Hand-over after the visit to the city's catering service

The city runs canteens in its town halls, museums and care homes, and is short of staff to carry dishes. It will tender for maid-shaped waiter robots that follow a taped route from kitchen to table, speak to the guest, and go home once the dishes are taken. Expect 200 a year.

What is already there:
- Magnetic floor tape, 30 to 50 mm wide, with radio cards in the floor at the tables.
- Pressed steel trays, 740 x 490 x 24 mm. They must lift off for the dishwasher.

What the service needs:
- 15 kg of dishes on the tray. Its floor is 900 to 1,150 mm high, and its front edge at least 250 mm ahead of the robot's foot, so that seated guests can reach.
- With a full tray, a guest may press 100 N on the middle of the front edge without tipping it.
- It passes gaps of 1,000 mm, turns round in a clear circle of 1.6 m, and goes under lamps at 1,750 mm.
- 40 kg without dishes, because two staff lift it over steps.
- At least 0.6 m/s, and a stop within 600 mm from full speed. The emergency stop follows IEC 60204-1, category 1.
- Slopes of 1:20 and square door strips of 6 mm, indoors on hard floors.
- 24 V, 40 W on average, 12 hours on a charge, and recharged within 10 hours overnight.
- It must notice that a dish of 300 g has gone, wherever it stood.
- Caretakers change the battery and reach the electrics with hand tools, without taking the figure apart. The tender scores this.

The maker builds plastic-clad service machines. It has no laminating shop.

# The design

Distances "ahead" and "behind" are from the figure's vertical axis.

**A tray that hangs out in front**

1. *Load case.* The tray's middle lies 535 mm ahead, its front edge 780. The skirt reaches 453, so the overhang is 327. I estimate 45.8 kg empty, centred 41 ahead. With 15 kg the centre moves to (45.8 x 41 + 15 x 535) / 60.8 = 163 mm ahead, about 620 high. Everything below follows from that.

2. *Drive wheels forward, castors behind.* With the wheels on the figure's axis, the tray's corner would sweep √(725² + 315²) + 55 = 845 mm with its 55 mm corner radius, a circle of 1.69 m. That misses the 1.6 m, and the loaded centre would lie ahead of the wheels. I put the axle 252 ahead, as far as the round base allows. The hem then sweeps 252 + 453 = 705 mm. Two 75 mm castors carry the rear. The wheels carry 596 N x 380 / 469 = 483 N when loaded, so grip grows with the dishes. The 5.6 kg battery lies 300 behind as a counterweight.

3. *A front support that normally does not touch.* Braking at 0.5 m/s² down 1:20 asks 60.8 x (0.5 + 0.49) x 0.62 = 37 N m. The axle alone holds 596 x 0.089 = 53. A hand of 100 N on the tray's edge asks 100 x 0.528 = 53 too, which leaves no margin. A swivel castor in front needs about 127 mm to swing, and there are 116 between scanner and wheel. So two fixed 50 mm nylon rollers stand 342 ahead, 3 mm over the floor, and do not scrub in turns. I estimate 74 N m before it tips over them; 100 N on the tray's edge asks 100 x 0.438 = 44.

**Keeping both wheels on the floor**

4. *Stiff and soft springs together.* Four supports on an uneven floor need travel: 5 mm up, 10 down. A full tray adds 118 N to each wheel. Springs of 10 N/mm would sink 12 mm and ground the rollers. Rubber springs of 100 N/mm sink 1.2. Light coil springs, 24 N each, push the wheel down where the floor falls away. Each gearmotor sits on a 4 mm steel carrier, sliding on two 10 mm rods in bronze bushes.

5. *Drive.* A slope of 1:20 takes 30 N, and rolling up to 30 N: 60 x 0.065 / 2 = 2 N m per wheel. A 60 W motor at 3,000 rpm gives 0.19 N m; through 30:1 at 85 % that is 4.8 N m at 100 rpm, or 0.68 m/s on a 130 mm tyre. The motor brakes hold 2 x 0.05 x 30 / 0.065 = 46 N, against 30 on the slope.

**A steel skeleton inside a plastic maid**

6. *The body shells carry no dishes.* Polyamide swells with moisture and creeps, and would let the tray sink. A 30 x 80 x 1.5 steel mast stands on an H of steel tubes bolted straight to the pillars. Full tray and hand put about 166 N m into it: at the front cable hole, 166,000 / 4,585 mm³ = 36 MPa, and about three times that at the hole's edge, against a yield of 235.

7. *Fixed arms.* Nothing in the brief asks them to move. Each is one bent aluminium tube, 40 x 2, and moulded saddles prop the plastic sleeve under the tray on it. A full tray puts 45 N m on each, and the hand 38 more: 83,000 / 2,161 = 38 MPa in the sloping length. The 13 mm cable hole near the shoulder is weaker: there the same moment twists the tube with 83,000 / 4,322 = 19 MPa, and at least four times that at the hole's edge. Its fatigue life has to be worked out before release. Two clamp collars hold each arm in the crossbar, with an estimated 2 x 140 = 280 N m. The crossbar is 198 mm long: it has room for both, and still passes the waist's 240 mm opening. A cross bolt leaves 1.4° each way for levelling.

8. *Tray pins in one arm only.* One degree of bending error moves an arm's front by 9 mm, so pins in both arms would not find their sockets. Two pins, welded under each of the city's trays, drop into the right arm with 1.2 mm of play each way; on the left the tray just lies. The city has yet to agree to the welding.

9. *Shells that may grow.* The skirt stands on radial slots. The waist band runs 15 mm up inside the torso with 6 mm all round, so neither load nor swelling joins them.

**Seeing, stopping and noticing the dish**

10. *Stopping.* From 0.67 m/s at 0.5 m/s², with 0.1 s of delay: 0.45 + 0.07 = 0.52 m. The stop button makes the drivers ramp down; a safety relay cuts their power 1.5 s later. A scanner in the front notch sees low obstacles. A sensor on each hand looks for heads and table tops. Four ultrasonic sensors look back. Each group blocks only its own direction, so the robot can still back or swing away.

11. *One strain sensor on the mast.* It reads the moment, so a dish counts wherever it stands. 300 g in the middle gives 1,540 N mm / (6,320 x 210,000) = 1.2 microstrain, and at the rear edge only 0.7; the sensor resolves 0.1.

12. *Supply and cables.* 25.6 V x 24 Ah = 614 Wh, or 15 hours at 40 W. Charging at 3 A takes 8 hours. Motor leads bend freely under the chassis. The leads to the arms and eyes climb inside the mast. Each arm's lead plugs in behind the back hatch.

**Making 200 a year**

- Closed shells (skirt, waist, torso, face, helmet, arm balls, hands): rotationally moulded polyamide, 3 mm, rounded edges, openings routed. Laminate is not available.
- Apron, battery hatch, base ring: thermoformed ABS, open shapes with draft.
- Small hatches, screen pod, saddles: injection moulded ABS with draft.
- Bow and speaker baffle: nylon powder, no tool. Eye lenses: smoked resin.
- Chassis and decks: laser-cut aluminium, tapped in jigs; the guide rods' seats in chassis and middle deck are reamed so that the rods line up.
- Carriers, brackets, bay: laser-cut and bent.
- Mast, foot, rails, crossbar, neck plate: one steel weldment.
- Pillars, guide rods, hubs: turned.
- Arm tubes: bent over a mandrel in temper T4, aged to T6 and drilled in a jig. Arm sleeves: sawn from ABS tube.
- Coil springs: wound. Stop sleeves: sawn from acetal tube. Buffers: punched from rubber strip. Circuit boards: etched and soldered.
- Bought: gearmotors, tyres, castors, rollers, rubber springs, collars, battery, sensors, controls.

**Assembly and service**

1. Fit pillars, castors, scanner, floor sensors and rollers to the chassis.
2. Lower each drive unit 36 mm outboard, push it in, and drop its rods through.
3. Add springs, middle deck, drivers and rail units, then the top deck with its boards.
4. Bolt on the mast and run the leads.
5. Lower base ring and skirt; add waist and torso.
6. Push in the arms, level and clamp them. Fit face, helmet, battery, covers and tray.
7. Set the rollers with a 3 mm gauge, robot empty and level.

The battery comes out behind a hatch with four screws; boards and drivers are behind the apron's six.

**Check against the brief**

- 15 kg round the tray's middle: met; with that weight further forward the robot does not start. Tray lifts off: met. Tray floor 1,022 mm, overhang 327: met.
- 100 N on the front edge: met by estimate, to be tested. On a corner, one arm sees about 132 N m against its two collars' 280; a single collar's 140 would be thin.
- Gap: 906 mm, met. Turning circle: 1.41 m, met. Height with bow: 1,575, met.
- 40 kg: missed, at about 45.8. The shells and the reach cost it. Does the city accept a lift with tray and battery out, at 45.8 - 1.9 - 5.6 = 38.3 kg? All that is added must then stay within 1.7, to be weighed on the first robot.
- 0.67 m/s in service, and a 520 mm stop from it: met. Category 1 stop: met in layout, to be tested.
- Slope 1:20: met, with 2 N m asked of each wheel's 4.8. At its foot the rollers touch, as it rises 4.5 mm in the 90 between them and the axle; the wheels then still grip 95 N, against 60 asked.
- 6 mm strips: met at a creep, by estimate. Missed from rest against the edge with a full tray: the rollers ask up to 126 N and the wheels grip 95. It must back off first. Stronger coil springs must lift the grip above what the rollers ask, yet leave the empty robot resting on its rubber ones, to be worked out with the rollers' new place. Square edges are taken at 0.15 m/s.
- 24 V: met. 40 W and 12 hours: 15 hours by sum, draw to be tested. Recharge: 8 hours, met.
- 300 g dish: to be tested; the signal is small. Dishes shifted towards the robot also read like one taken: whether a second sensor must tell them apart has to be worked out.
- Speech: a voice module and a 10 W speaker are fitted; loudness to be tested.
- Tape and cards: sensors 18 mm over the floor, to be tested on site.
- Service with hand tools: met. Behind each eye lamp 68 mm openings in the face's back wall and the helmet's front wall bring it within reach of the helmet's hatch; with a closed wall the helmet would have to come off.

**Still too easy to push over**

Two weak spots remain: an estimated 65 N forward push at the shoulders tips it with a full tray, and about 80 N sideways at tray height when empty. The front rollers must stand further ahead, and each side needs a roller further out than the wheels, over 6 mm up to clear the strips. How far has to be worked out for a person leaning on it; it costs weight and some of the scanner's view.

The model that follows has neither these roller changes nor the stronger springs yet. Rollers, springs, the arm tubes' fatigue life and the city's answers on the lift and the tray pins all hold up its release.

design.py (build123d, millimetres) builds the pieces and their assembly, and ends with product, the parts list, where each made piece names the folder of its shop programs. Its other words: bodies: what moves as one, the first standing still; joins: how the copies of a body hold; joints: a tree, each at 0 in the pose drawn; holds_by: the pair that keeps a setting, or hand, or load; stops: copies that meet at the end of a range; couples: gears, screws, belts and cables; rolls: how it runs on the floor; springs: their two ends; cables: drawn only; order: each copy with the way it comes from, and how far; show: about six seconds of the product at work; along: threaded on before the wire is fixed; bends: pressed aside as the other moves; carries: the load of its use; yearly: how many are made in a year; spec: the ratings, loads, sizes and flows of such a product; drives: what moves each axis; tools: tool points with their payload; unit: two parts of one bought reducer or screw. Part 1 of 3:

FILE: design.py
"""Maid-shaped waiter robot: a fixed figure that carries a tray on a sprung, tape-guided differential drive. It faces -y."""
import math
from functools import cache, partial

from build123d import *


BOTTOM = (Align.CENTER, Align.CENTER, Align.MIN)
TOP = (Align.CENTER, Align.CENTER, Align.MAX)
SIDES = (1, -1)  # the robot's left, then its right
CLEAR = {3: 3.4, 4: 4.5, 5: 5.5, 6: 6.6, 8: 9}  # ISO 273 clearance holes
PITCH = {3: 0.5, 4: 0.7, 5: 0.8, 6: 1, 8: 1.25, 22: 1.5}
GLUE_GAP, MOULDED_GLUE_GAP, PAINT_GAP = 0.2, 0.4, 0.1
SHELL_GAP = 1.5  # between a shoulder and the torso, which hang on the same mast

WALL, EDGE_R, COVER_WALL, DRAFT = 3, 6, 2.5, 1
HEIGHT = 1560

# Base ring
RING_R, RING_Z, RING_DRAFT, PAN_EDGE_R = 376, 28, 3, 9
NOTCH_W, NOTCH_Z = 130, 101
TRIM_W, TRIM_WALL = 10, 1.2
RING_HOLE_D, RING_HOLE = 8, (88, 47)  # height and bearing from the front
RING_SENSOR_Z, RING_SENSOR_BEARINGS = 68, (205, 180, 155)  # they look back under the hem, level but for the draft

# Skirt
HEM_Z, HEM_R, HEM_BELLY, HEM_CREASE_Z, HEM_CREASE_R = 110, 388, (433, 150), 205, 30
WAIST_Z, WAIST_R, WAIST_EDGE_R, HEM_EDGE_R, CONE = 888, 205, 10, 12, 20
HEM_OPEN_R, WAIST_OPEN_R = 338, 120
HEM_NOTCH_R, HEM_NOTCH = 366, (15, 40)  # round each drive unit, between these bearings
HEM_BOLT_R, HEM_BEARINGS, HEM_SLOT, WAIST_BOLT_R = 352, (48, 108, 168), (14, 6), 150  # radial slots centre the skirt and let it grow or shrink by 4
TEE_D, TEE_L, TEE_FLANGE = 7, 2.8, (15, 2.2)
APRON_Z, APRON_ANGLE, APRON_T, COVER_GAP, COVER_HOLE = (336, 812), 64, 2, 0.2, 4
DOOR_Z, DOOR_W, DOOR_R = (375, 690), (500, 320), 30  # service opening behind the apron
APRON_SPOTS, KNURL_GRIP = [(z, s * 58) for z in (352, 575, 796) for s in SIDES], 0.1  # its screws: height and bearing from the front
BATTERY_HATCH, BATTERY_OPENING, BATTERY_HATCH_SCREWS = (340, 240, 345), (304, 180, 345), (240, 216)  # width, height, middle
GRILLE_D, GRILLE_RINGS = 3.5, {10: 8, 18: 16, 27: 32, 35: 32, 43: 32, 51: 32, 59: 32, 67: 32}  # radius: holes
BAFFLE_R, BAFFLE_DEPTH, SPEAKER_D, SPEAKER_BOLT_R = 73, 22, 96, 58
POD_Z, POD_SIZE, POD_RISE, POD_SCREW_X, POD_HOLE_D = 822, (182, 114), 15, 45, 16
SCREEN_SIZE, SCREEN_T, SCREEN_SCREW_X = (174, 106), 16, 72
PANEL_HOLE = 22.5  # IEC 60947-5-1 mounting hole
PANEL_SPOTS = {"stop": (720, 210), "power": (640, 210), "charge": (390, 222), "rear sensor": (500, 180)}

# Waist and torso. Rows: height, half width, front, back
BAND_R, BAND_FLARE, BAND_OPEN_R, TORSO_Z = 189, 50, 172, 955
BAND_LAP, WAIST_PLAY = 15, 6  # the band runs up inside the torso, which is free to sit 12 higher or lower, and 6 to any side
TORSO = [(TORSO_Z, 198, -198, 198), (980, 201, -205, 203), (1005, 206, -218, 210), (1032, 213, -237, 221), (1060, 220, -250, 231), (1088, 225, -254, 236),
         (1116, 225, -247, 229), (1141, 217, -226, 209), (1160, 196, -194, 181), (1172, 168, -162, 154), (1179, 137, -131, 127), (1183, 105, -102, 102)]
NECK_Z, NECK_R = TORSO[-1][0], 85
BACK_HATCH = (236, 192, 1060)  # width, height, middle
BACK_OPENING = (200, 146, 1064)
HATCH_R, HATCH_DEPTH, OPENING_R, HATCH_SCREW_INSET, INSERT_D = 24, 150, 14, 10, 4

# Head
HELMET_R, HELMET_RISE, HELMET_Y = 232, 192, 0
FACE_R, FACE_RISE, FACE_Y, FACE_Z = 208, 186, -2, 1362
BRIM_Z, BRIM_DIP, TEMPLE_Y, CHEEK_LEAN, CHEEK_LENGTH, JAW_Y, JAW_Z = 1404, 7, -107, 15, 70, -17, 1237
HEAD_HATCH = (224, 178, 1371)
HEAD_OPENING = (188, 140, 1371)
NECK_OPENING = (140, 90, 42)  # width, length, middle
NECK_SCREWS = [(52, 12), (-52, 12), (0, 62)]
HELMET_SCREW_X, HELMET_SCREW_DROP, LOOM_D, NECK_HOLE_D = 32, 62, 20, 26  # the screws' axes pass out through the hatch
HELMET_PINS, HELMET_PIN = [(s * 100, 30) for s in SIDES], (5, 12)
EYE_X, EYE_Z, EYE_SIZE, EYE_SLANT, EYE_RISE = 83, 1326, (112, 58), 4, 1.5
EYE_OPENING, EYE_BOARD, EYE_BOARD_Y, EYE_SCREW_X = (88, 36), (60, 22), -153, 24
EYE_ACCESS_D, EYE_ACCESS_Y = 68, -82  # behind each lamp board, through the face's back wall and the helmet's front wall
BOW_LEAN, BOW_R, BOW_PETAL, BOW_T, BOW_KNOT, BOW_STUD = 30, 88, (84, 66), 7, (44, 26), 10
BOW_FOOT_D = 76  # a ring under the knot, shaped to the helmet and bonded on a land that is sanded bare

# Arms and tray
ARM_X, SHOULDER_Y, SHOULDER_Z, FOREARM_Z, ARM_SLOPE = 290, -17.5, 1126, 988, 45
ELBOW_Y = SHOULDER_Y - (SHOULDER_Z - FOREARM_Z) / math.tan(math.radians(ARM_SLOPE))
UPPER_ARM_SPAN = (SHOULDER_Z - FOREARM_Z) / math.sin(math.radians(ARM_SLOPE))
SHOULDER_BALL, SHOULDER_INSET, ELBOW_BALL = (85, 71), 7, (68, 59)
SHOULDER_HOLE_D, SHOULDER_HOLE = 73, (-6, -10)  # against the torso, forward and down: the arm tube's short leg and bend pass with 4 all round
UPPER_ARM_D, FOREARM_D, SLEEVE_WALL = 80, 68, 2
SHOULDER_SOCKET, ELBOW_SOCKETS = 52, (34, 42)  # from each ball's centre to the sleeve's end
WRIST_Y, HAND_SIZE, HEEL, CUFF, WRIST_SPIGOT = -587, (120, 165, 65), (12, 16), (74, 54, 44), 20  # heel: radius, place; cuff: both diameters, length
TUBE_D, TUBE_WALL, TUBE_BEND_R, TUBE_START_X, TUBE_END_Y = 40, 2, 80, 40, -645
ARM_BOLT_X, ARM_BOLT_HOLE, ARM_HOLE_D, ARM_LEAD_X, LEAD_HOLE = 54, 6, 50, 135, 13  # the lead's holes pass its M8 plug
SADDLE_Y, SADDLE_L, TRAY_PIN, FOREARM_HOLE_D = (-345, -550), 20, (6, 10), 12
SADDLE_PIN_D, SADDLE_PIN_WALL, SADDLE_PIN_L = 10, 0.75, 14  # ISO 13337 spring pin: it keys a saddle to the arm tube, and its bore takes a tray pin with 1.2 each way
TRAY_Z, TRAY_Y, TRAY_SIZE, TRAY_DEPTH, TRAY_RIM, TRAY_FLARE, TRAY_T = FOREARM_Z + FOREARM_D / 2, -535, (740, 490), 24, 16, 20, 0.6
HAND_SENSOR, HAND_SENSOR_EAR, HAND_SCREW_Z = (46, 26, 20), (3, 14, 46), (-28, -40)
HAND_SENSOR_AHEAD, HAND_SENSOR_DROP, HAND_SENSOR_DIP = 8, 17, 20  # its middle from the palm's middle and top; how far it looks down
HAND_Y = WRIST_Y - HAND_SIZE[1] + HAND_SIZE[0] / 2

# Running gear
# The drive wheels stand as far forward as the base ring allows, ahead of the centre of mass at any load, and carry the front; two casters carry the rear.
# Two rollers stand just inside the base ring, beside its notch, and are the front support under hard braking or a hand on the tray.
# They ride just clear of the floor, so as not to scrub in a turn; their nuts are tightened with the empty robot level and a gauge under each roller.
AXLE_Y, WHEEL_D, WHEEL_W, TRACK = -252, 130, 32, 360
HUB_D, HUB_RIM, HUB_WEB, HUB_BOSS_D, HUB_BOSS_L, HUB_HOLES, HUB_LIP = 106, 3, 25, 32, 3, (7, 25, 34), (112, 2)
SHAFT_D, SHAFT_L, COLLAR_D, COLLAR_L, KEY, KEY_L, KEY_SEAT, KEYWAY_R = 12, 32, 17, 5, 4, 20, 2.5, 7.8  # DIN 6885 key 4 x 4
GEARHEAD, GEARHEAD_L, GEARHEAD_OFFSET, GEARHEAD_BOLT_R, PILOT_D, PILOT_L, RATIO = 80, 46, 15, 47, 34, 3, 30
MOTOR_D, MOTOR_L, ENCODER_D, ENCODER_L, BRAKE_D, BRAKE_L = 76, 70, 58, 22, 40, 16
GEARHEAD_X = TRACK / 2 - WHEEL_W / 2 - HUB_BOSS_L - COLLAR_L
AXLE_Z, MOTOR_Y = WHEEL_D / 2, AXLE_Y + GEARHEAD_OFFSET
CARRIER_T, CARRIER_LEG, CARRIER_Z, CARRIER_EAR, CARRIER_TONGUE = 4, 40, (60, 148.5), 28, (GEARHEAD + 4, -GEARHEAD / 2 - 1)
CARRIER_X, DRIVE_SHIFT = GEARHEAD_X + CARRIER_T, 36  # a drive unit is lowered so far outboard, and pushed in under the chassis' spine
ROD_D, ROD_X, ROD_Y, ROD_TAP, ROD_TOMMY = 10, 24, 62, 14, (3, 128)  # cross hole: diameter, height
ROD_SEAT, ROD_SPIGOT = 8, (7.9, 3.5)  # seats are reamed in a jig; the carrier sets the rods in their 0.1 of play before they are screwed tight
DROOP, BUMP = 10, 5
BUSH_D, BUSH_L, BUSH_FLANGE = 16, 8, (22, 3)  # ISO 2795 flanged bush
MOUNT_D, MOUNT_L, MOUNT_PLATE, MOUNT_STUD = 30, 40, 2, (8, 20)  # rubber springs of 100 N/mm carry the front: the empty robot presses them 0.5 on the carriers, and 15 kg 1.1 more
SPRING_D, SPRING_WIRE, SPRING_COILS, SPRING_FREE = 20, 1.4, 7, 65  # coil springs of 24 N each push a wheel down where the floor falls away
STOP_SLEEVE, BUFFER_BORE = (14, 1.8), 10.5
RODS = [(s * (CARRIER_X - ROD_X), MOTOR_Y + t * ROD_Y) for s in SIDES for t in SIDES]
MOUNTS = [(s * (CARRIER_X - ROD_X), AXLE_Y) for s in SIDES]
CASTERS = [(s * 225, 195) for s in SIDES]
CASTER_D, CASTER_TRAIL, CASTER_PLATE, CASTER_PLATE_T, CASTER_BOLTS = 75, 22, (78, 52), 3, (64, 38)
ROLLER_AT, ROLLER_D, ROLLER_W, ROLLER_GAP, ROLLER_COLLAR, ROLLER_STUD = (88, -342), 50, 16, 3, (14, 2), (8, 13)
ROLLER_Z = ROLLER_GAP + ROLLER_D / 2
ROLLER_BRACKET_W, ROLLER_FOOT, ROLLER_BRACKET_T, ROLLER_TOE = 36, 28, 4, 13
ROLLER_FOOT_HOLES = [(s * 8, 19) for s in SIDES]

# Chassis, decks and mast
CHASSIS_R, CHASSIS_T, CHASSIS_WEB_R, CHASSIS_SPINE, CHASSIS_WINDOW_Y = 366, 5, 332, 300, (-110, 150)
CHASSIS_Z = HEM_Z - WALL - CHASSIS_T
FLOOR_Z = CHASSIS_Z + CHASSIS_T
PILLAR_D, PILLAR_L, PILLAR_TAP = 16, 146, 20
PILLAR_TOMMY = (5, PILLAR_L / 2)
PILLAR_X, PILLAR_Y, LOWER_PILLAR_Y = 115, (-230, 105), -140  # the upper front pillars stand beside the rubber springs, the lower ones behind the motors
PILLARS, LOWER_PILLARS = ([(s * PILLAR_X, y) for y in (front, PILLAR_Y[1]) for s in SIDES] for front in (PILLAR_Y[0], LOWER_PILLAR_Y))
TOWER_Y, TOWER_L = sum(PILLAR_Y) / 2, PILLAR_Y[1] - PILLAR_Y[0]
DECK_T, TOP_DECK_T, DECK_MARGIN = 4, 3, 18
DECK_Z = FLOOR_Z + PILLAR_L
TOP_DECK_Z = DECK_Z + DECK_T + PILLAR_L
DECK_FACE, TOP_FACE = DECK_Z + DECK_T, TOP_DECK_Z + TOP_DECK_T
SPRING_Z = AXLE_Z + CARRIER_Z[1] + BUSH_FLANGE[1]
SPRING_L = DECK_Z - SPRING_Z
BUFFER_T = AXLE_Z + CARRIER_Z[0] - BUSH_FLANGE[1] - DROOP - FLOOR_Z
# 15 kg on the tray sinks its middle by 5, tilts it by 0.7 degrees, and moves the torso 2 against the waist
MAST, MAST_WALL, MAST_Y, LOOM_Y = (30, 80), 1.5, -10, 15
FOOT_RAIL, FOOT_RAIL_L, FOOT_ACCESS_D = MAST[0], TOWER_L + 2 * DECK_MARGIN, 18
FOOT_L = 2 * PILLAR_X - FOOT_RAIL
MAST_FRONT, MAST_BACK = MAST_Y - MAST[1] / 2, MAST_Y + MAST[1] / 2
CROSSBAR_D, CROSSBAR_BORE, CROSSBAR_L, ARM_SEAT_D, SLIT = 45, 37, 198, TUBE_D + 0.2, (3, 65)  # with its collars it passes the waist's opening by 7
ARM_COLLAR, ARM_COLLAR_SCREW = (73, 19), (29.5, 10)  # outside, width; the screw's axis from the middle, and its seat from the slit
NECK_PLATE, NECK_PLATE_T = (128, 84, 32), 5
MAST_Z, MAST_TOP, MAST_ENTRY_Z, MAST_EXIT_Z = TOP_FACE + FOOT_RAIL, NECK_Z - WALL - NECK_PLATE_T, 495, 990
GROMMET_HOLE, GROMMET_LIP = 32, 0.08
LOOM_AT, MOTOR_LOOM_AT, FRONT_LEAD_X, REAR_LEAD_AT = (0, -110), (70, -145), 100, (-30, 170)
MOTOR_LOOMS = [(s * MOTOR_LOOM_AT[0], MOTOR_LOOM_AT[1]) for s in SIDES]
CLIP, CLIP_WALL, CLIP_Z = (34, 15, 12), 2.5, 575

# Electrics but for the scanner
SCANNER_Y, SCANNER_D, SCANNER_SCREWS, SCANNER_PLUG = -322, 96, [(30, 8), (-30, 8)], (0, 20)
BATTERY, BATTERY_Y, STRAP_X, STRAP_W, STRAP_T = (280, 170, 120), 300, 65, 25, 1.2  # as far back as the skirt allows, against the tray's load
BATTERY_CORNER, BATTERY_SOCKETS, BATTERY_FUSE = 8, {"load": (0, -40), "charge": (-105, 40)}, (30, -40)
ANGLE_T = 2
BAY_PLAY, BAY_TAB, BAY_POST_D, BAY_POST_L, BAY_POSTS = 2.5, (80, 25), 7.1, 30, (220, 76, 0, -30)  # the posts lift the bay over the hem's flange
BAY_Z = FLOOR_Z + BAY_POST_L
HANGER, HANGER_SCREWS, SENSOR_SCREW_X, HANGER_SLOT_Z, HANGER_SLOT = (80, 25, 86), (28, 16), 20, 28, 16
FRONT_HANGER_Y, FRONT_HANGER_W, FRONT_HANGER_GAP, FRONT_HANGER_SCREW_X = -290, 152, 104, 64  # it straddles the scanner
TRACK_SENSOR, CARD_READER, SENSOR_GAP = (90, 25, 12), (90, 50, 24), 18
TRACK_SENSOR_Z = SENSOR_GAP + TRACK_SENSOR[2] / 2
FRONT_TRACK_Y = FRONT_HANGER_Y - ANGLE_T - TRACK_SENSOR[1] / 2  # 52 ahead of the axle
FLOOR_SENSORS = {"rear track": (TRACK_SENSOR, -100), "reader": (CARD_READER, 50)}
HANGERS = [Pos(0, y + size[1] / 2, CHASSIS_Z) for size, y in FLOOR_SENSORS.values()]
SENSOR_LEADS = [(FRONT_LEAD_X, FRONT_TRACK_Y), *[(0, y) for _, y in FLOOR_SENSORS.values()], REAR_LEAD_AT]
EAR, EAR_T = 12, 2
DRIVER, DRIVERS = (75, 110, 33), [(s * 62, -55) for s in SIDES]
MODULES = {"radio": ((40, 50, 18), (-72, -98)), "voice": ((50, 60, 24), (68, -98))}
DISH_SENSOR, DISH_SENSOR_Z, JUNCTION, JUNCTION_Z, JUNCTION_PILOT = (22, 70, 12), 600, (24, 56, 20), 1060, 3.3
RAIL_Y, RAIL_L, RAIL_SCREW_X = 75, 190, 87  # EN 60715 rail 35 x 7.5
RAIL_W, RAIL_H, RAIL_UNIT, RAIL_TERMINAL_Y = 35, 7.5, (36, 80, 45), 31
RAIL_PLACES = {name: (i - 1.5) * RAIL_UNIT[0] for i, name in enumerate(("fuse", "safety", "relay", "breaker"))}
RAIL_STOP = (6, 45, 30)
BOARD, BOARD_Y, BOARD_T, BOARD_SCREWS, STANDOFF_D, STANDOFF_L = (156, 86), -192, 1.6, (146, 76), 4.2, 12
BOARD_Z = TOP_DECK_Z + STANDOFF_L
PLUG_PITCH, PLUG_ROW = 17, 34
PLUG_ROWS = (("charge", "supply", "rear sensor", "hands", "eyes", "dish", "screen", "voice"),
             ("radio", "right driver", "safety", "front track", "scanner", "rear track", "reader", "left driver"))
PLUGS = {name: ((i - (len(row) - 1) / 2) * PLUG_PITCH, side * PLUG_ROW) for row, side in zip(PLUG_ROWS, (-1, 1)) for i, name in enumerate(row)}


# ---- Places

def at(point, z_dir=(0, 0, 1), x_dir=None):
    return Plane(origin=point, x_dir=x_dir, z_dir=z_dir).location


def lift(z):
    return Pos(0, 0, z)


def circle_points(radius, count, start=0):
    return [(radius * math.cos(a), radius * math.sin(a)) for a in (math.radians(start + 360 * i / count) for i in range(count))]


def square_points(width, length, x=0, y=0):
    return [(x + s * width / 2, y + t * length / 2) for t in SIDES for s in SIDES]


def plan(place, x, y):
    point = (place * Pos(x, y)).position
    return point.X, point.Y


def cone_r(z):
    return WAIST_R + (WAIST_Z - z) * math.tan(math.radians(CONE))


def on_skirt(z, bearing):
    """A place on the skirt's cone: z points outward, y up the slope."""
    return Rot(0, 0, bearing) * Pos(0, -cone_r(z), z) * Rot(90 - CONE, 0, 0)


def on_ring(z, bearing):
    """A place on the base ring's wall: z points outward."""
    return Rot(0, 0, bearing) * Pos(0, -RING_R - (HEM_Z - z) * math.tan(math.radians(RING_DRAFT)), z) * Rot(90 - RING_DRAFT, 0, 0)


def on_hand(side):
    """A hand's sensor, from the middle of the wrist: it is turned down about the hole for its lead."""
    middle = Pos(-side * HAND_SIZE[0] / 2, HAND_Y - WRIST_Y - HAND_SENSOR_AHEAD, FOREARM_D / 2 - HAND_SENSOR_DROP)
    return middle * Rot(HAND_SENSOR_DIP, 0, 0) * Rot(0, 0, 90 - 90 * side) * lift(HAND_SENSOR[2] / 2)


def sag(z, half_width):
    """How far the skirt's wall falls away from its tangent."""
    return half_width ** 2 * math.cos(math.radians(CONE)) / (2 * (cone_r(z) - WALL))


def on_surface(solid, inside, way):
    """The place where a line from a point inside leaves the solid; z points outward."""
    point, normal = max(solid.find_intersection_points(Axis(inside, way)), key=lambda hit: hit[0].dot(Vector(way)))
    return at(point, normal)


def grille_holes():
    points = [p for radius, count in GRILLE_RINGS.items() for p in circle_points(radius, count, 180 / count)]
    heights = [APRON_Z[1] + v * math.cos(math.radians(CONE)) for _, v in points]
    return [on_skirt(z, math.degrees(u / cone_r(z))) for (u, _), z in zip(points, heights)]


def hatch_screws(solid, hatch):
    _, height, z = hatch
    return [on_surface(solid, (0, 0, z + s * (height / 2 - HATCH_SCREW_INSET)), (0, 1, 0)) for s in SIDES]


def battery_hatch_screws():
    across, along = BATTERY_HATCH_SCREWS
    heights = [BATTERY_HATCH[2] + s * along / 2 * math.cos(math.radians(CONE)) for s in SIDES]
    return [on_skirt(z - sag(z, across / 2) * math.sin(math.radians(CONE)), 180 + s * math.degrees(math.asin(across / 2 / cone_r(z)))) for z in heights for s in SIDES]


def apron_screws():
    return [on_skirt(*spot) for spot in APRON_SPOTS]


HEM_PLACES = [Rot(0, 0, s * bearing - 90) * Pos(HEM_BOLT_R, 0) for bearing in HEM_BEARINGS for s in SIDES]
HEM_SCREWS = [plan(place, 0, 0) for place in HEM_PLACES]
RING_SENSORS = [on_ring(RING_SENSOR_Z, bearing) for bearing in RING_SENSOR_BEARINGS]
WAIST_SCREWS = circle_points(WAIST_BOLT_R, 3, 90)
POD = on_skirt(POD_Z, 180)
BAFFLE = on_skirt(APRON_Z[1], 0)
SPEAKER_SCREWS = circle_points(SPEAKER_BOLT_R, 4, 45)
CHEEK = Pos(0, TEMPLE_Y, BRIM_Z) * Rot(CHEEK_LEAN - 90, 0, 0)  # z points into the helmet, y down the cheek
HELMET_SCREWS = [CHEEK * Pos(s * HELMET_SCREW_X, HELMET_SCREW_DROP) for s in SIDES]
APRON_LEAN = math.degrees(math.atan(math.tan(math.radians(CONE)) * math.cos(math.radians(APRON_ANGLE))))
APRON = Pos(0, -cone_r(APRON_Z[0]) * math.cos(math.radians(APRON_ANGLE)), APRON_Z[0]) * Rot(90 - APRON_LEAN, 0, 0)  # the plane of its side edges
DRIVES = [Location((s * CARRIER_X, MOTOR_Y, AXLE_Z), (0, 0, 90 + 90 * s)) for s in SIDES]
AXLES = [at((s * GEARHEAD_X, AXLE_Y, AXLE_Z), (s, 0, 0), (0, 1, 0)) for s in SIDES]
GEARHEAD_SCREWS = [(GEARHEAD_OFFSET + x, y) for x, y in circle_points(GEARHEAD_BOLT_R, 4, 45)]
ELBOWS = [Pos(s * ARM_X, ELBOW_Y, FOREARM_Z) for s in SIDES]
UP_THE_ARM, FORWARD = Rot(ARM_SLOPE - 90, 0, 0), Rot(90, 0, 0)
SADDLES = [(s * ARM_X, y) for y in SADDLE_Y for s in SIDES]
TRAY_PINS = [(-ARM_X, y) for y in SADDLE_Y]  # both in the straight of the right arm; on the left arm the tray only lies, so the tubes' bends may be a degree out
BATTERY_DOOR = on_skirt(BATTERY_HATCH[2], 180)
ROLLER_BRACKETS = [Location((s * ROLLER_AT[0], ROLLER_AT[1], CHASSIS_Z), (0, 0, 90 * s)) for s in SIDES]
ROLLER_SCREWS = [plan(place, *hole) for place in ROLLER_BRACKETS for hole in ROLLER_FOOT_HOLES]
ROLLERS = [at((s * (ROLLER_AT[0] - ROLLER_BRACKET_T), ROLLER_AT[1], ROLLER_Z), (-s, 0, 0)) for s in SIDES]
EYES = [Pos(s * EYE_X, EYE_BOARD_Y, EYE_Z) * FORWARD * Rot(0, 0, -s * EYE_SLANT) for s in SIDES]
EYE_ACCESS = [at((s * EYE_X, EYE_ACCESS_Y, EYE_Z - 2), (0, 1, 0)) for s in SIDES]
CASTER_SCREWS = [p for x, y in CASTERS for p in square_points(*CASTER_BOLTS, x, y)]
BAY_SCREWS = [(x, BATTERY_Y + y) for x, y in square_points(*BAY_POSTS)]
HANGER_BOLTS = [*[(s * FRONT_HANGER_SCREW_X, FRONT_HANGER_Y - HANGER_SCREWS[1]) for s in SIDES], *[plan(place, s * HANGER_SCREWS[0], HANGER_SCREWS[1]) for place in HANGERS for s in SIDES]]
DRIVER_SCREWS = [(x, y + s * (DRIVER[1] + EAR) / 2) for x, y in DRIVERS for s in SIDES]
MODULE_SCREWS = [(x, y + s * (size[1] + EAR) / 2) for size, (x, y) in MODULES.values() for s in SIDES]
RAIL_SCREWS = [(s * RAIL_SCREW_X, RAIL_Y) for s in SIDES]
STANDOFFS = square_points(*BOARD_SCREWS, 0, BOARD_Y)
CHASSIS_TAPS = {5: CASTER_SCREWS + ROLLER_SCREWS, 4: HANGER_BOLTS}
DECK_TAPS = {4: DRIVER_SCREWS + RAIL_SCREWS}
TOP_DECK_TAPS = {4: MODULE_SCREWS}


# ---- Outer bodies of the shells; grow moves a surface outward

@cache
def oval_ball(radius, rise, grow=0):
    with BuildPart() as ball:
        with BuildSketch(Plane.XZ):
            Ellipse(radius + grow, rise + grow)
            split(bisect_by=Plane.YZ)
        revolve(axis=Axis.Z)
    return ball.part.rotate(Axis.Z, 90)


@cache
def skirt_body(grow=0):
    with BuildPart() as body:
        with BuildSketch(Plane.XZ):
            with BuildLine():
                crease = (cone_r(HEM_CREASE_Z), HEM_CREASE_Z)
                Polyline(crease, (WAIST_R, WAIST_Z), (-WAIST_R, WAIST_Z), (-WAIST_R, HEM_Z), (HEM_R, HEM_Z))
                ThreePointArc((HEM_R, HEM_Z), HEM_BELLY, crease)
            make_face()
            fillet(vertices().sort_by(Axis.X)[-1], HEM_CREASE_R)
            for x, radius in ((WAIST_R, WAIST_EDGE_R), (HEM_R, HEM_EDGE_R)):
                fillet([v for v in vertices() if math.isclose(v.X, x)], radius)
            if grow:
                offset(amount=grow)
            split(bisect_by=Plane.YZ)
        revolve(axis=Axis.Z)
    return body.part.rotate(Axis.Z, 100)


@cache
def cone_body(grow):
    """The skirt's cone, run out above."""
    heights, wider = (HEM_CREASE_Z, TORSO_Z), grow / math.cos(math.radians(CONE))
    with BuildPart() as body:
        with Locations((0, 0, heights[0])):
            Cone(*(cone_r(z) + wider for z in heights), heights[1] - heights[0], align=BOTTOM)
    return body.part


@cache
def pan_body(radius, depth, draft, grow=0):
    """A pan with its floor at z = 0, opening downward."""
    with BuildPart() as body:
        with BuildSketch(Plane.XZ):
            Polygon((0, grow), (0, -depth), (radius + grow + depth * math.tan(math.radians(draft)), -depth), (radius + grow, grow), align=None)
            fillet(vertices().group_by(Axis.Y)[-1].sort_by(Axis.X)[-1], PAN_EDGE_R + grow)
        revolve(axis=Axis.Z)
    return body.part


@cache
def bust_body(grow=0):
    with BuildPart() as body:
        for i, (z, half, front, back) in enumerate(TORSO):
            below, above = TORSO[max(i - 1, 0)], TORSO[min(i + 1, len(TORSO) - 1)]
            narrowing = (below[1] - above[1]) / 2 + (below[3] - below[2] - above[3] + above[2]) / 4
            normal = Vector(above[0] - below[0], narrowing).normalized()
            rise = 0 if i == 0 else grow if i == len(TORSO) - 1 else grow * normal.Y
            with BuildSketch(Plane.XY.offset(z + rise)):
                with Locations((0, (front + back) / 2)):
                    Ellipse((back - front) / 2 + grow * normal.X, half + grow * normal.X, rotation=-90)
        loft()
    return body.part


@cache
def band_body(grow=0):
    """The waist, which flares out to meet the skirt."""
    top = TORSO_Z + BAND_LAP
    with BuildPart() as body:
        with BuildSketch(Plane.XZ):
            with BuildLine():
                Polyline((WAIST_R, WAIST_Z), (-BAND_R, WAIST_Z), (-BAND_R, top), (BAND_R, top), (BAND_R, WAIST_Z + BAND_FLARE))
                TangentArc((BAND_R, WAIST_Z + BAND_FLARE), (WAIST_R, WAIST_Z), tangent=(0, -1))
            make_face()
            fillet([v for v in vertices() if v.X > 0 and not math.isclose(v.Y, WAIST_Z + BAND_FLARE)], EDGE_R)
            if grow:
                offset(amount=grow)
            split(bisect_by=Plane.YZ)
        revolve(axis=Axis.Z)
    return body.part.rotate(Axis.Z, 100)


@cache
def torso_body(grow=0):
    with BuildPart() as body:
        add(bust_body(grow))
        if grow:
            split(bisect_by=Plane.XY.offset(TORSO_Z - grow))
    return body.part


@cache
def hair_side(grow=0):
    """All that lies above the brim and behind the cheeks."""
    far, lean = 2 * HELMET_R, math.radians(CHEEK_LEAN)
    cheek = (TEMPLE_Y + CHEEK_LENGTH * math.sin(lean), BRIM_Z - CHEEK_LENGTH * math.cos(lean))
    with BuildPart() as side:
        with BuildSketch(Plane.YZ):
            with BuildLine():
                Polyline((JAW_Y, JAW_Z), (far, JAW_Z), (far, HEIGHT + far), (-far, HEIGHT + far), (-far, BRIM_Z - (far + TEMPLE_Y) * math.tan(math.radians(BRIM_DIP))), (TEMPLE_Y, BRIM_Z), cheek)
                TangentArc(cheek, (JAW_Y, JAW_Z), tangent=(math.sin(lean), -math.cos(lean)))
            make_face()
            fillet([v for v in vertices() if math.isclose(v.X, TEMPLE_Y) or math.isclose(v.X, JAW_Y)], 2 * EDGE_R)
            if grow:
                offset(amount=grow)
        extrude(amount=far, both=True)
    return side.part


def helmet_ball(grow=0):
    return Pos(0, HELMET_Y, HEIGHT - HELMET_RISE) * Rot(0, 0, 180) * oval_ball(HELMET_R, HELMET_RISE, grow)


def face_ball(grow=0):
    return Pos(0, FACE_Y, FACE_Z) * oval_ball(FACE_R, FACE_RISE, grow)


@cache
def helmet_body(grow=0):
    with BuildPart() as body:
        add(helmet_ball(grow))
        add(hair_side(grow), mode=Mode.INTERSECT)
        dome = faces().sort_by(SortBy.AREA)[-1]
        fillet([e for e in dome.edges() if e.center().Z < BRIM_Z - grow + 1], EDGE_R + grow)
    return body.part


@cache
def face_body(grow=0):
    with BuildPart() as body:
        add(face_ball(grow))
        split(bisect_by=Plane.XY.offset(NECK_Z - grow))
        with Locations((0, FACE_Y, NECK_Z - grow)):
            Cylinder(NECK_R + grow, JAW_Z - NECK_Z, align=BOTTOM)
        add(hair_side(-grow), mode=Mode.SUBTRACT)
        cheeks = faces().sort_by(SortBy.AREA)[-1]
        fillet([e for e in cheeks.outer_wire().edges() if e.bounding_box().min.Z > JAW_Z - 2 * WALL] + [edges().sort_by(Axis.Z)[0]], EDGE_R + grow)
    return body.part


def window(width, height, z, radius=OPENING_R):
    """A rounded rectangle, seen from behind."""
    with BuildSketch(Plane.XZ) as outline:
        with Locations((0, z)):
            RectangleRounded(width, height, radius)
    return outline.sketch


def door_outline():
    with BuildSketch(Plane.XZ) as outline:
        Polygon(*[(s * DOOR_W[i] / 2, DOOR_Z[i]) for s, i in ((-1, 0), (1, 0), (1, 1), (-1, 1))], align=None)
        fillet(vertices(), DOOR_R)
    return outline.sketch


def hem_opening():
    """Skirt and base ring are lowered over the running gear."""
    with BuildSketch() as outline:
        Polygon((0, 0), *[plan(Rot(0, 0, bearing), 0, -2 * HEM_NOTCH_R) for bearing in HEM_NOTCH], align=None)
        mirror(about=Plane.YZ)
        Circle(HEM_NOTCH_R, mode=Mode.INTERSECT)
        Circle(HEM_OPEN_R)
        fillet([v for v in vertices() if v.Y < -HEM_OPEN_R / 2], 8)
    return outline.sketch


def eye_opening(place, grow=0):
    with BuildSketch(Plane(place)) as outline:
        SlotOverall(EYE_OPENING[0] + 2 * grow, EYE_OPENING[1] + 2 * grow)
    return outline.sketch


def apron_outline():
    """In the plane of the side edges: the upper and lower edges run level round the cone."""
    def seen(z, bearing):
        point = (APRON.inverse() * on_skirt(z, bearing)).position
        return point.X * 1.02, point.Y
    with BuildSketch() as outline:
        with BuildLine():
            low, high = (ThreePointArc(*(seen(z, k * APRON_ANGLE) for k in (-1, 0, 1))) for z in APRON_Z)
            Line(low @ 0, high @ 0)
            Line(low @ 1, high @ 1)
        make_face()
    return outline.sketch


def apron_holes():
    grille = [place for place in grille_holes() if place.position.Z < APRON_Z[1]]
    return [(d, 6, [APRON.inverse() * place for place in places]) for d, places in ((GRILLE_D, grille), (COVER_HOLE, apron_screws()))]


def battery_hatch_outline():
    with BuildSketch() as outline:
        RectangleRounded(*BATTERY_HATCH[:2], OPENING_R)
    return outline.sketch


def battery_hatch_holes():
    return [(COVER_HOLE, 6, [BATTERY_DOOR.inverse() * place for place in battery_hatch_screws()])]


def bow_place():
    lean = math.radians(BOW_LEAN)
    reach = math.hypot(HELMET_R * math.sin(lean), HELMET_RISE * math.cos(lean))
    return Pos(0, HELMET_Y + HELMET_R ** 2 * math.sin(lean) / reach, HEIGHT - HELMET_RISE + HELMET_RISE ** 2 * math.cos(lean) / reach) * Rot(-BOW_LEAN, 0, 0)


# Drilled holes of each shell: diameter, depth each way, places

def skirt_holes():
    return [(GRILLE_D, 6, grille_holes()),
            (INSERT_D, 6, apron_screws() + battery_hatch_screws()),
            (PANEL_HOLE, 6, [on_skirt(*spot) for spot in PANEL_SPOTS.values()]),
            (POD_HOLE_D, 6, [POD]),
            (CLEAR[3], 10, [POD * Pos(s * POD_SCREW_X, 0) for s in SIDES]),
            (TEE_D - KNURL_GRIP, 6, [at((x, y, HEM_Z), (0, 0, -1)) for x, y in HEM_SCREWS]),
            (TEE_D - KNURL_GRIP, 6, [Pos(x, y, WAIST_Z) for x, y in WAIST_SCREWS])]


def band_holes():
    return [(CLEAR[6], 6, [Pos(x, y, WAIST_Z) * Rot(180, 0, 0) for x, y in WAIST_SCREWS])]


def torso_holes():
    return [(ARM_HOLE_D, 22, [at((s * (TORSO[6][1] - 5), SHOULDER_Y, SHOULDER_Z), (s, 0, 0)) for s in SIDES]),
            (INSERT_D, 6, hatch_screws(bust_body(), BACK_HATCH)),
            (NECK_HOLE_D, 6, [Pos(0, LOOM_Y, NECK_Z)]),
            (CLEAR[6], 6, [Pos(x, y, NECK_Z) for x, y in NECK_SCREWS])]


def face_holes():
    return [(NECK_HOLE_D, 6, [at((0, LOOM_Y, NECK_Z), (0, 0, -1))]),
            (EYE_ACCESS_D, 24, EYE_ACCESS),
            (CLEAR[5], 6, [at((x, y, NECK_Z), (0, 0, -1)) for x, y in NECK_SCREWS]),
            (HELMET_PIN[0] - KNURL_GRIP, 6, [Pos(x, y, JAW_Z) for x, y in HELMET_PINS]),
            (TEE_D - KNURL_GRIP, 6, HELMET_SCREWS)]


def helmet_holes():
    return [(INSERT_D, 6, hatch_screws(helmet_ball(), HEAD_HATCH)),
            (BOW_STUD, 6, [bow_place()]),
            (EYE_ACCESS_D, 24, EYE_ACCESS),
            (HELMET_PIN[0] + 1, 6, [at((x, y, JAW_Z), (0, 0, -1)) for x, y in HELMET_PINS]),
            (CLEAR[5], 6, [place * Rot(180, 0, 0) for place in HELMET_SCREWS])]


def drills(holes):
    return [place * Solid.make_cylinder(d / 2, 2 * depth, Plane.XY.offset(-depth)) for d, depth, places in holes for place in places]


# ---- Shells

def ring_holes():
    return [(HEM_SLOT[0], 6, [Pos(x, y) for x, y in HEM_SCREWS]),
            (PANEL_HOLE, 5, [lift(-HEM_Z) * place for place in RING_SENSORS]),
            (RING_HOLE_D, 5, [lift(-HEM_Z) * on_ring(*RING_HOLE)])]


def make_base_ring():
    with BuildPart() as ring:
        add(pan_body(RING_R, HEM_Z - RING_Z, RING_DRAFT))
        add(pan_body(RING_R, HEM_Z - RING_Z, RING_DRAFT, -WALL), mode=Mode.SUBTRACT)
        split(bisect_by=Plane.XY.offset(-PAINT_GAP), keep=Keep.BOTTOM)
        extrude(hem_opening(), amount=2 * WALL, both=True, mode=Mode.SUBTRACT)
        add(drills(ring_holes()), mode=Mode.SUBTRACT)
        with Locations((0, -RING_R, NOTCH_Z - HEM_Z)):
            Box(NOTCH_W, NOTCH_W, NOTCH_Z, align=TOP, mode=Mode.SUBTRACT)
    return ring.part


def make_skirt():
    with BuildPart() as skirt:
        add(skirt_body())
        add(skirt_body(-WALL), mode=Mode.SUBTRACT)
        extrude(lift(HEM_Z) * hem_opening(), amount=2 * WALL, both=True, mode=Mode.SUBTRACT)
        with Locations((0, 0, WAIST_Z)):
            Cylinder(WAIST_OPEN_R, 4 * WALL, mode=Mode.SUBTRACT)
        extrude(door_outline(), amount=cone_r(HEM_Z), dir=(0, -1, 0), mode=Mode.SUBTRACT)
        extrude(window(*BATTERY_OPENING), amount=cone_r(HEM_Z), dir=(0, 1, 0), mode=Mode.SUBTRACT)
        add(drills(skirt_holes()), mode=Mode.SUBTRACT)
    return skirt.part


def skirt_cover(place, outline, thickness, holes):
    """A piece of the skirt's cone, in the coordinates of a place on it."""
    with BuildPart() as cover:
        add(place.inverse() * cone_body(COVER_GAP + thickness))
        add(place.inverse() * cone_body(COVER_GAP), mode=Mode.SUBTRACT)
        extrude(outline, amount=cone_r(HEM_Z), dir=(0, 0, 1), mode=Mode.INTERSECT)
        add(drills(holes), mode=Mode.SUBTRACT)
    return cover.part


def make_apron():
    """The white panel is the screwed cover of the opening to the boards and drivers."""
    return skirt_cover(APRON, apron_outline(), APRON_T, apron_holes())


def make_battery_hatch():
    """The battery is lifted out behind it, and fuse and breaker are reached"""
    return skirt_cover(BATTERY_DOOR, lift(-BATTERY_HATCH[1] / 2) * battery_hatch_outline(), COVER_WALL, battery_hatch_holes())


def make_waist_band():
    with BuildPart() as band:
        add(band_body())
        add(band_body(-WALL), mode=Mode.SUBTRACT)
        for z, radius in ((WAIST_Z, WAIST_OPEN_R), (TORSO_Z + BAND_LAP, BAND_OPEN_R)):
            with Locations((0, 0, z)):
                Cylinder(radius, 4 * WALL, mode=Mode.SUBTRACT)
        add(drills(band_holes()), mode=Mode.SUBTRACT)
    return band.part


def make_torso():
    with BuildPart() as torso:
        add(torso_body())
        add(torso_body(-WALL), mode=Mode.SUBTRACT)
        with Locations((0, 0, TORSO_Z)):
            Cylinder(BAND_R + WAIST_PLAY, 4 * WALL, mode=Mode.SUBTRACT)
        extrude(window(*BACK_OPENING), amount=ARM_X, dir=(0, 1, 0), mode=Mode.SUBTRACT)
        add(drills(torso_holes()), mode=Mode.SUBTRACT)
    return torso.part


def hatch_blank(body, size):
    with BuildPart() as cover:
        extrude(Pos(0, HATCH_DEPTH, 0) * window(*size, HATCH_R), amount=HATCH_DEPTH, dir=(0, 1, 0), taper=DRAFT)
        add(body(COVER_GAP + COVER_WALL), mode=Mode.INTERSECT)
        add(body(COVER_GAP), mode=Mode.SUBTRACT)
    return cover.part


def hatch_holes(body, size):
    return [(CLEAR[3], 6, hatch_screws(body(), size))]


def hatch_cover(body, size):
    with BuildPart() as cover:
        add(hatch_blank(body, size))
        add(drills(hatch_holes(body, size)), mode=Mode.SUBTRACT)
    return cover.part


def make_back_hatch():
    return hatch_cover(bust_body, BACK_HATCH)


def make_helmet_hatch():
    return hatch_cover(helmet_ball, HEAD_HATCH)


def make_face_shell():
    width, length, y = NECK_OPENING
    with BuildPart() as face:
        add(face_body())
        add(face_body(-WALL), mode=Mode.SUBTRACT)
        with BuildSketch(Plane.XY.offset(JAW_Z)):
            with Locations((0, y)):
                RectangleRounded(width, length, OPENING_R)
        extrude(amount=2 * WALL, both=True, mode=Mode.SUBTRACT)
        for place in EYES:
            extrude(eye_opening(place * Pos(0, 0, -10)), amount=FACE_R / 2, mode=Mode.SUBTRACT)
        add(drills(face_holes()), mode=Mode.SUBTRACT)
    return face.part


def make_helmet():
    with BuildPart() as helmet:
        add(helmet_body())
        add(helmet_body(-WALL), mode=Mode.SUBTRACT)
        extrude(window(*HEAD_OPENING), amount=ARM_X, dir=(0, 1, 0), mode=Mode.SUBTRACT)
        add(drills(helmet_holes()), mode=Mode.SUBTRACT)
    return helmet.part


def make_bow():
    """Four flat loops round a domed knot, hollow underneath; a stud centres it in the helmet, and it stands on its foot."""
    def loops(inset):
        with BuildPart() as solid:
            for turn in range(0, 360, 90):
                for z in (0, BOW_T - inset):
                    narrower = inset + z * math.tan(math.radians(3 * DRAFT))
                    with BuildSketch(Plane.XY.offset(z).rotated((0, 0, turn))):
                        with Locations((BOW_R - BOW_PETAL[0] / 2, 0)):
                            Ellipse(BOW_PETAL[0] / 2 - narrower, BOW_PETAL[1] / 2 - narrower, rotation=180)
                loft(ruled=True)
            add(split(Rot(0, 0, 20) * oval_ball(*BOW_KNOT, -inset), Plane.XY, mode=Mode.PRIVATE))
        return solid.part

    height, slope = BOW_KNOT[1] - COVER_WALL / 2 + 2 * WALL, math.tan(math.radians(DRAFT / 2 + 0.1))
    with BuildPart() as foot:
        Cylinder(BOW_FOOT_D / 2, 2 * BOW_KNOT[1])
        Hole(BOW_FOOT_D / 2 - COVER_WALL)
        add(oval_ball(*BOW_KNOT, -COVER_WALL / 2), mode=Mode.INTERSECT)
        add(bow_place().inverse() * helmet_ball(GLUE_GAP), mode=Mode.SUBTRACT)
    with BuildPart() as bow:
        add(loops(0))
        add(loops(COVER_WALL), mode=Mode.SUBTRACT)
        add(foot.part)
        with Locations((0, 0, -2 * WALL)):
            Cone(BOW_STUD / 2 - GLUE_GAP, BOW_STUD / 2 - GLUE_GAP + height * slope, height, align=BOTTOM)
            Cone(3.2, 3.2 - height * slope, height - COVER_WALL / 2, align=BOTTOM, mode=Mode.SUBTRACT)
    return bow.part

def make_left_eye():
    """A smoked oval lens with a rim that enters the face, and two posts for its lamp board."""
    to_eye = EYES[0].inverse()
    with BuildPart() as rim:
        extrude(eye_opening(Location(), -MOULDED_GLUE_GAP), amount=FACE_R / 2)
        extrude(eye_opening(Location(), -MOULDED_GLUE_GAP - EYE_RISE), amount=FACE_R / 2, mode=Mode.SUBTRACT)
        add(to_eye * face_ball(-2 * WALL), mode=Mode.SUBTRACT)
        with GridLocations(2 * EYE_SCREW_X, 1, 2, 1):
            Cylinder(3, FACE_R / 2, align=BOTTOM)
            Cylinder(0.9, 7, align=BOTTOM, mode=Mode.SUBTRACT)
        add(to_eye * face_ball(EYE_RISE / 2), mode=Mode.INTERSECT)
    with BuildPart() as eye:
        with BuildSketch(Plane.XY.offset(-30)):
            Ellipse(EYE_SIZE[0] / 2, EYE_SIZE[1] / 2)
        extrude(amount=FACE_R / 2)
        add(to_eye * face_ball(EYE_RISE), mode=Mode.INTERSECT)
        add(to_eye * face_ball(0.05), mode=Mode.SUBTRACT)
        add(rim.part)
    return eye.part


def mirrored(part):
    with BuildPart() as other:
        add(mirror(part, Plane.YZ, mode=Mode.PRIVATE))
    return other.part


def make_right_eye():
    return mirrored(make_left_eye())


def make_screen_pod():
    floor = POD_RISE - SCREEN_T + 4
    with BuildPart() as pod:
        with BuildSketch(Plane.XY.offset(POD_RISE)):
            RectangleRounded(*POD_SIZE, 8)
        extrude(amount=-3 * POD_RISE, taper=-DRAFT)
        chamfer(edges().group_by(Axis.Z)[-1], 1.5)
        with BuildSketch(Plane.XY.offset(floor)):
            RectangleRounded(SCREEN_SIZE[0] + 1, SCREEN_SIZE[1] + 1, 4.5)
        extrude(amount=POD_RISE, taper=-DRAFT, mode=Mode.SUBTRACT)
        with BuildSketch(Plane.XY.offset(floor - COVER_WALL)):
            RectangleRounded(POD_SIZE[0] - 2 * COVER_WALL, POD_SIZE[1] - 2 * COVER_WALL, 5.5)
        extrude(amount=-3 * POD_RISE, taper=-DRAFT, mode=Mode.SUBTRACT)
        with Locations(*[(s * POD_SCREW_X, 0, floor) for s in SIDES]):
            Cone(3.6, 4, POD_RISE, align=TOP)
        add(POD.inverse() * cone_body(0.05), mode=Mode.SUBTRACT)
        Hole(POD_HOLE_D / 2)
        with GridLocations(2 * SCREEN_SCREW_X, 1, 2, 1):
            Hole(CLEAR[3] / 2)
        with GridLocations(2 * POD_SCREW_X, 1, 2, 1):
            Hole(1.1)
    return pod.part


def make_speaker_baffle():
    """Bonded inside the skirt, behind the grille"""
    with BuildPart() as baffle:
        Cylinder(BAFFLE_R, BAFFLE_DEPTH, align=TOP)
        Cylinder(BAFFLE_R - COVER_WALL, BAFFLE_DEPTH - COVER_WALL, align=TOP, mode=Mode.SUBTRACT)
        Hole(SPEAKER_D / 2)
        with Locations(*[(x, y, -BAFFLE_DEPTH) for x, y in SPEAKER_SCREWS]):
            Cylinder(4.5, 9, align=BOTTOM)
            Hole(1.4)
        add(BAFFLE.inverse() * cone_body(-WALL - 0.05), mode=Mode.INTERSECT)
    return baffle.part


# ---- Arms

def hollow(body, holes):
    with BuildPart() as shell:
        add(body())
        add(body(-WALL), mode=Mode.SUBTRACT)
        add(drills(holes), mode=Mode.SUBTRACT)
    return shell.part


def sleeve_hole(d, place, inner, outer):
    """A sleeve's seat along the z of a place, between two distances from it; a hole saw of the sleeve's size cuts so much over."""
    return d + 2 * GLUE_GAP, (outer - inner) / 2, [place * lift((inner + outer) / 2)]


@cache
def shoulder_body(side, grow=0):
    with BuildPart() as body:
        add(Pos(-side * SHOULDER_INSET, 0, 0) * Rot(0, 0, side * 20) * oval_ball(*SHOULDER_BALL, grow))
        add(Pos(-side * ARM_X, -SHOULDER_Y, -SHOULDER_Z) * bust_body(SHELL_GAP - grow), mode=Mode.SUBTRACT)
    return body.part


def shoulder_holes(side):
    return [sleeve_hole(UPPER_ARM_D, UP_THE_ARM * Rot(180, 0, 0), SHOULDER_SOCKET - 10, SHOULDER_BALL[0]),
            (SHOULDER_HOLE_D, 18, [at((side * (TORSO[6][1] - 3 - ARM_X), *SHOULDER_HOLE), (-side, 0, 0))])]


def make_left_shoulder():
    return hollow(partial(shoulder_body, 1), shoulder_holes(1))


def make_right_shoulder():
    return hollow(partial(shoulder_body, -1), shoulder_holes(-1))


@cache
def elbow_body(grow=0):
    radius, rise = (v + grow for v in ELBOW_BALL)
    with BuildPart() as ball:
        Sphere(radius, rotation=(60, 90, 0))
        scale(by=(1, 1, rise / radius))
    return ball.part


ELBOW_HOLES = [sleeve_hole(d, place, socket - 4, ELBOW_BALL[0] + 2) for d, place, socket in zip((UPPER_ARM_D, FOREARM_D), (UP_THE_ARM, FORWARD), ELBOW_SOCKETS)]


def make_elbow():
    return hollow(elbow_body, ELBOW_HOLES)


def tube(outer, bore, length, align=BOTTOM):
    with BuildPart() as part:
        Cylinder(outer / 2, length, align=align)
        Hole(bore / 2)
    return part.part


UPPER_ARM_L = UPPER_ARM_SPAN - SHOULDER_SOCKET - ELBOW_SOCKETS[0]
FOREARM_L = ELBOW_Y - ELBOW_SOCKETS[1] - WRIST_Y
FOREARM_HOLES = [(FOREARM_HOLE_D, 4, [at((0, FOREARM_D / 2, ELBOW_Y - ELBOW_SOCKETS[1] - y), (0, 1, 0)) for y in SADDLE_Y])]
FOREARM_FIT_R = FOREARM_D / 2 - SLEEVE_WALL - GLUE_GAP


def make_upper_arm():
    return tube(UPPER_ARM_D, UPPER_ARM_D - 2 * SLEEVE_WALL, UPPER_ARM_L)


def make_forearm():
    with BuildPart() as sleeve:
        add(tube(FOREARM_D, FOREARM_D - 2 * SLEEVE_WALL, FOREARM_L))
        add(drills(FOREARM_HOLES), mode=Mode.SUBTRACT)
    return sleeve.part


def saddle_socket(length):
    """A drafted pin that runs outward from within the bore."""
    with BuildPart() as pin:
        with Locations(at((0, TUBE_D / 2 - 1, 0), (0, 1, 0))):
            Cone(SADDLE_PIN_D / 2, SADDLE_PIN_D / 2 + length * math.tan(math.radians(DRAFT)), length, align=BOTTOM)
    return pin.part


def make_saddle():
    """It hands the tray's load to the arm tube, and its socket takes the spring pin"""
    bore, half, web = TUBE_D / 2 + GLUE_GAP / 2, SADDLE_L / 2, COVER_WALL / 2
    lean = half * math.tan(math.radians(DRAFT))
    with BuildPart() as saddle:
        with BuildSketch(Plane.XZ):
            upper = [(bore + lean, half), (bore + COVER_WALL - lean, half), (bore + COVER_WALL, web), (FOREARM_FIT_R - COVER_WALL, web),
                     (FOREARM_FIT_R - COVER_WALL + lean, half), (FOREARM_FIT_R - lean, half)]
            Polygon((bore, 0), *upper, (FOREARM_FIT_R, 0), *[(r, -z) for r, z in upper[::-1]], align=None)
        revolve(axis=Axis.Z)
        with Locations(at((0, FOREARM_FIT_R - web, 0), (0, 1, 0))):
            Cylinder(SADDLE_PIN_D / 2 + COVER_WALL, FOREARM_FIT_R - bore - 2 * web, align=TOP)
        add(saddle_socket(FOREARM_FIT_R), mode=Mode.SUBTRACT)
    return saddle.part


@cache
def hand_body(grow=0):
    """A flat, rounded mitten with a cuff, and a spigot for the forearm. Its origin is the middle of the wrist."""
    width, length, thick = HAND_SIZE
    taper = math.degrees(math.asin((width / 2 - HEEL[0]) / (length - width / 2 - HEEL[1])))
    with BuildPart() as hand:
        with BuildSketch(Plane.XY.offset(FOREARM_D / 2 + grow)):
            with BuildLine():
                palm = CenterArc((0, width / 2 - length), width / 2 + grow, 180 - taper, 180 + 2 * taper)
                heel = CenterArc((0, -HEEL[1]), HEEL[0] + grow, taper, 180 - 2 * taper)
                Line(palm @ 1, heel @ 0)
                Line(heel @ 1, palm @ 0)
            make_face()
        extrude(amount=-thick - 2 * grow)
        fillet(edges().filter_by(Plane.XY), EDGE_R + grow)
        with BuildSketch(Plane.YZ):
            spigot = FOREARM_D / 2 - SLEEVE_WALL - MOULDED_GLUE_GAP
            half = [(WRIST_SPIGOT, spigot), (0, spigot), (0, CUFF[0] / 2), (-CUFF[2], CUFF[1] / 2)]
            Polygon(*half, *[(y, -z) for y, z in half[::-1]], align=None)
            if grow:
                offset(amount=grow)
            split(bisect_by=Plane.XZ)
        revolve(axis=Axis.Y)
        split(bisect_by=Plane.XY.offset(FOREARM_D / 2 + grow), keep=Keep.BOTTOM)
    return hand.part


def hand_holes(side):
    def inner_side(z):
        return on_hand(side) * at((0, 0, z), (-1, 0, 0))
    return [sleeve_hole(TUBE_D, FORWARD * Rot(180, 0, 0), WRIST_SPIGOT - 6, WRIST_SPIGOT + 6),
            (LEAD_HOLE, 6, [inner_side(-HAND_SENSOR[2] / 2)]), (2.2, 6, [inner_side(z) for z in HAND_SCREW_Z])]


def make_left_hand():
    return hollow(hand_body, hand_holes(1))


def make_right_hand():
    return mirrored(make_left_hand())


def arm_tube_holes(side):
    return [(ARM_BOLT_HOLE, TUBE_D / 2 + 2, [at((side * ARM_BOLT_X, 0, 0), (0, 1, 0))]), (LEAD_HOLE, 6, [at((side * ARM_LEAD_X, TUBE_D / 2, 0), (0, 1, 0))]),
            (SADDLE_PIN_D, 6, [Pos(side * ARM_X, y - SHOULDER_Y, FOREARM_Z + TUBE_D / 2 - SHOULDER_Z) for y in SADDLE_Y])]


def make_left_arm_tube():
    """Its origin is where the shoulder's axis crosses the middle plane. The cross bolt, tightened to 1 N m only, clocks it, with 1.4 degrees each way to level the tray"""
    drop = FOREARM_Z - SHOULDER_Z
    with BuildPart() as arm:
        with BuildLine() as path:
            FilletPolyline((TUBE_START_X, 0, 0), (ARM_X, 0, 0), (ARM_X, ELBOW_Y - SHOULDER_Y, drop), (ARM_X, TUBE_END_Y - SHOULDER_Y, drop), radius=TUBE_BEND_R)
        with BuildSketch(Plane.YZ.offset(TUBE_START_X)):
            Circle(TUBE_D / 2)
            Circle(TUBE_D / 2 - TUBE_WALL, mode=Mode.SUBTRACT)
        sweep(path=path.line)
        chamfer([end.outer_wire().edge() for end in faces().filter_by(GeomType.PLANE)], 0.5)
        add(drills(arm_tube_holes(1)), mode=Mode.SUBTRACT)
    return arm.part


def make_right_arm_tube():
    return mirrored(make_left_arm_tube())


# ---- Frame

def plate(outline, thickness, drilled):
    with BuildPart() as part:
        extrude(outline, amount=thickness)
        for d, points in drilled.items():
            with Locations(*points):
                Hole(d / 2)
    return part.part


def chassis_outline():
    """Wheels and gearmotors hang through their windows. The nose between them is held by the spine, and by the front guide rods."""
    spine, wheel_side = GEARHEAD_X - GEARHEAD_L - MOTOR_L - 4, (TRACK - WHEEL_W) / 2 - 4
    front, back = CHASSIS_WINDOW_Y
    with BuildSketch() as windows:
        Circle(CHASSIS_WEB_R)
        Rectangle(CHASSIS_SPINE, 2 * CHASSIS_R, mode=Mode.SUBTRACT)
        with Locations((0, (front + back) / 2)):
            Rectangle(2 * CHASSIS_R, back - front, mode=Mode.INTERSECT)
        fillet(vertices(), 12)
    with BuildSketch() as drive_windows:
        with Locations((spine, MOTOR_Y)):
            Rectangle(TRACK / 2 - spine, GEARHEAD + 16, align=(Align.MIN, Align.CENTER))
        with Locations((wheel_side, AXLE_Y + WHEEL_D / 2 + 4)):
            Rectangle(WHEEL_W + DRIVE_SHIFT + 8, 2 * WHEEL_D, align=(Align.MIN, Align.MAX))
        mirror(about=Plane.YZ)
    with BuildSketch() as outline:
        Circle(CHASSIS_R)
        add(drive_windows.sketch, mode=Mode.SUBTRACT)
        fillet([v for v in vertices() if v.Y < front], 2.5)
        add(windows.sketch, mode=Mode.SUBTRACT)
        with Locations(*HEM_PLACES):
            SlotOverall(*HEM_SLOT, mode=Mode.SUBTRACT)
        scanner = [(x, SCANNER_Y + y) for x, y in SCANNER_SCREWS]
        for d, points in ((CLEAR[8], LOWER_PILLARS), (CLEAR[5], scanner + BAY_SCREWS), (LOOM_D, SENSOR_LEADS), (GROMMET_HOLE, MOTOR_LOOMS), (14, [(SCANNER_PLUG[0], SCANNER_Y + SCANNER_PLUG[1])])):
            with Locations(*points):
                Circle(d / 2, mode=Mode.SUBTRACT)
    return outline.sketch


def make_chassis():
    return plate(chassis_outline(), CHASSIS_T, {**CHASSIS_TAPS, ROD_SEAT: RODS})


DECK_GROMMETS = [LOOM_AT, *MOTOR_LOOMS]


def deck_outline(middle):
    with BuildSketch() as outline:
        with Locations((0, TOWER_Y)):
            Rectangle(2 * (PILLAR_X + DECK_MARGIN), TOWER_L + 2 * DECK_MARGIN)
        if middle:
            with Locations((0, MOTOR_Y)):
                Rectangle(2 * (RODS[0][0] + DECK_MARGIN), 2 * (ROD_Y + DECK_MARGIN))
        else:
            with Locations((0, MAST_BACK)):
                Rectangle(2 * (PILLAR_X - DECK_MARGIN), TOWER_L, align=(Align.CENTER, Align.MIN), mode=Mode.SUBTRACT)
        fillet(vertices(), 10 if middle else 12)
        if middle:
            with Locations(*DRIVERS):
                RectangleRounded(DRIVER[0] - 16, DRIVER[1] - 20, 12, mode=Mode.SUBTRACT)
            with Locations((0, MOTOR_Y)):
                RectangleRounded(150, 110, 12, mode=Mode.SUBTRACT)
        else:
            for y, depth in ((BOARD_Y, BOARD[1] - 26), (MAST_Y - 10, MAST[1] - 20)):
                with Locations((0, y)):
                    RectangleRounded(BOARD[0] - 26, depth, 12, mode=Mode.SUBTRACT)
        for d, points in ((CLEAR[8], PILLARS + (LOWER_PILLARS[:2] + MOUNTS) * middle), (GROMMET_HOLE, DECK_GROMMETS if middle else [LOOM_AT])):
            with Locations(*points):
                Circle(d / 2, mode=Mode.SUBTRACT)
    return outline.sketch


def make_middle_deck():
    return plate(deck_outline(True), DECK_T, {**DECK_TAPS, ROD_SEAT: RODS})


def make_top_deck():
    return plate(deck_outline(False), TOP_DECK_T, {**TOP_DECK_TAPS, STANDOFF_D: STANDOFFS})


def tapped_post(d, thread, depth, tommy, spigot=(0, 0)):
    """A post as long as the decks are apart, tapped at both ends, with a cross hole to hold it by."""
    core, drilled, (spigot_d, spigot_l) = thread - PITCH[thread], depth + 4 * PITCH[thread], spigot
    with BuildPart() as post:
        Cylinder(d / 2, PILLAR_L, align=BOTTOM)
        if spigot_l:
            with Locations(lift(-spigot_l)):
                Cylinder(spigot_d / 2, PILLAR_L + 2 * spigot_l, align=BOTTOM)
        ends = edges().filter_by(GeomType.CIRCLE).group_by(Axis.Z)
        chamfer(ends[0] + ends[-1], 0.5)
        with Locations(at((0, 0, -spigot_l), (0, 0, -1)), lift(PILLAR_L + spigot_l)):
            Cylinder(thread / 2, depth, align=TOP, mode=Mode.SUBTRACT)
            Cylinder(core / 2, drilled, align=TOP, mode=Mode.SUBTRACT)
        with Locations(lift(tommy[1]) * FORWARD):
            Hole(tommy[0] / 2)
    return post.part
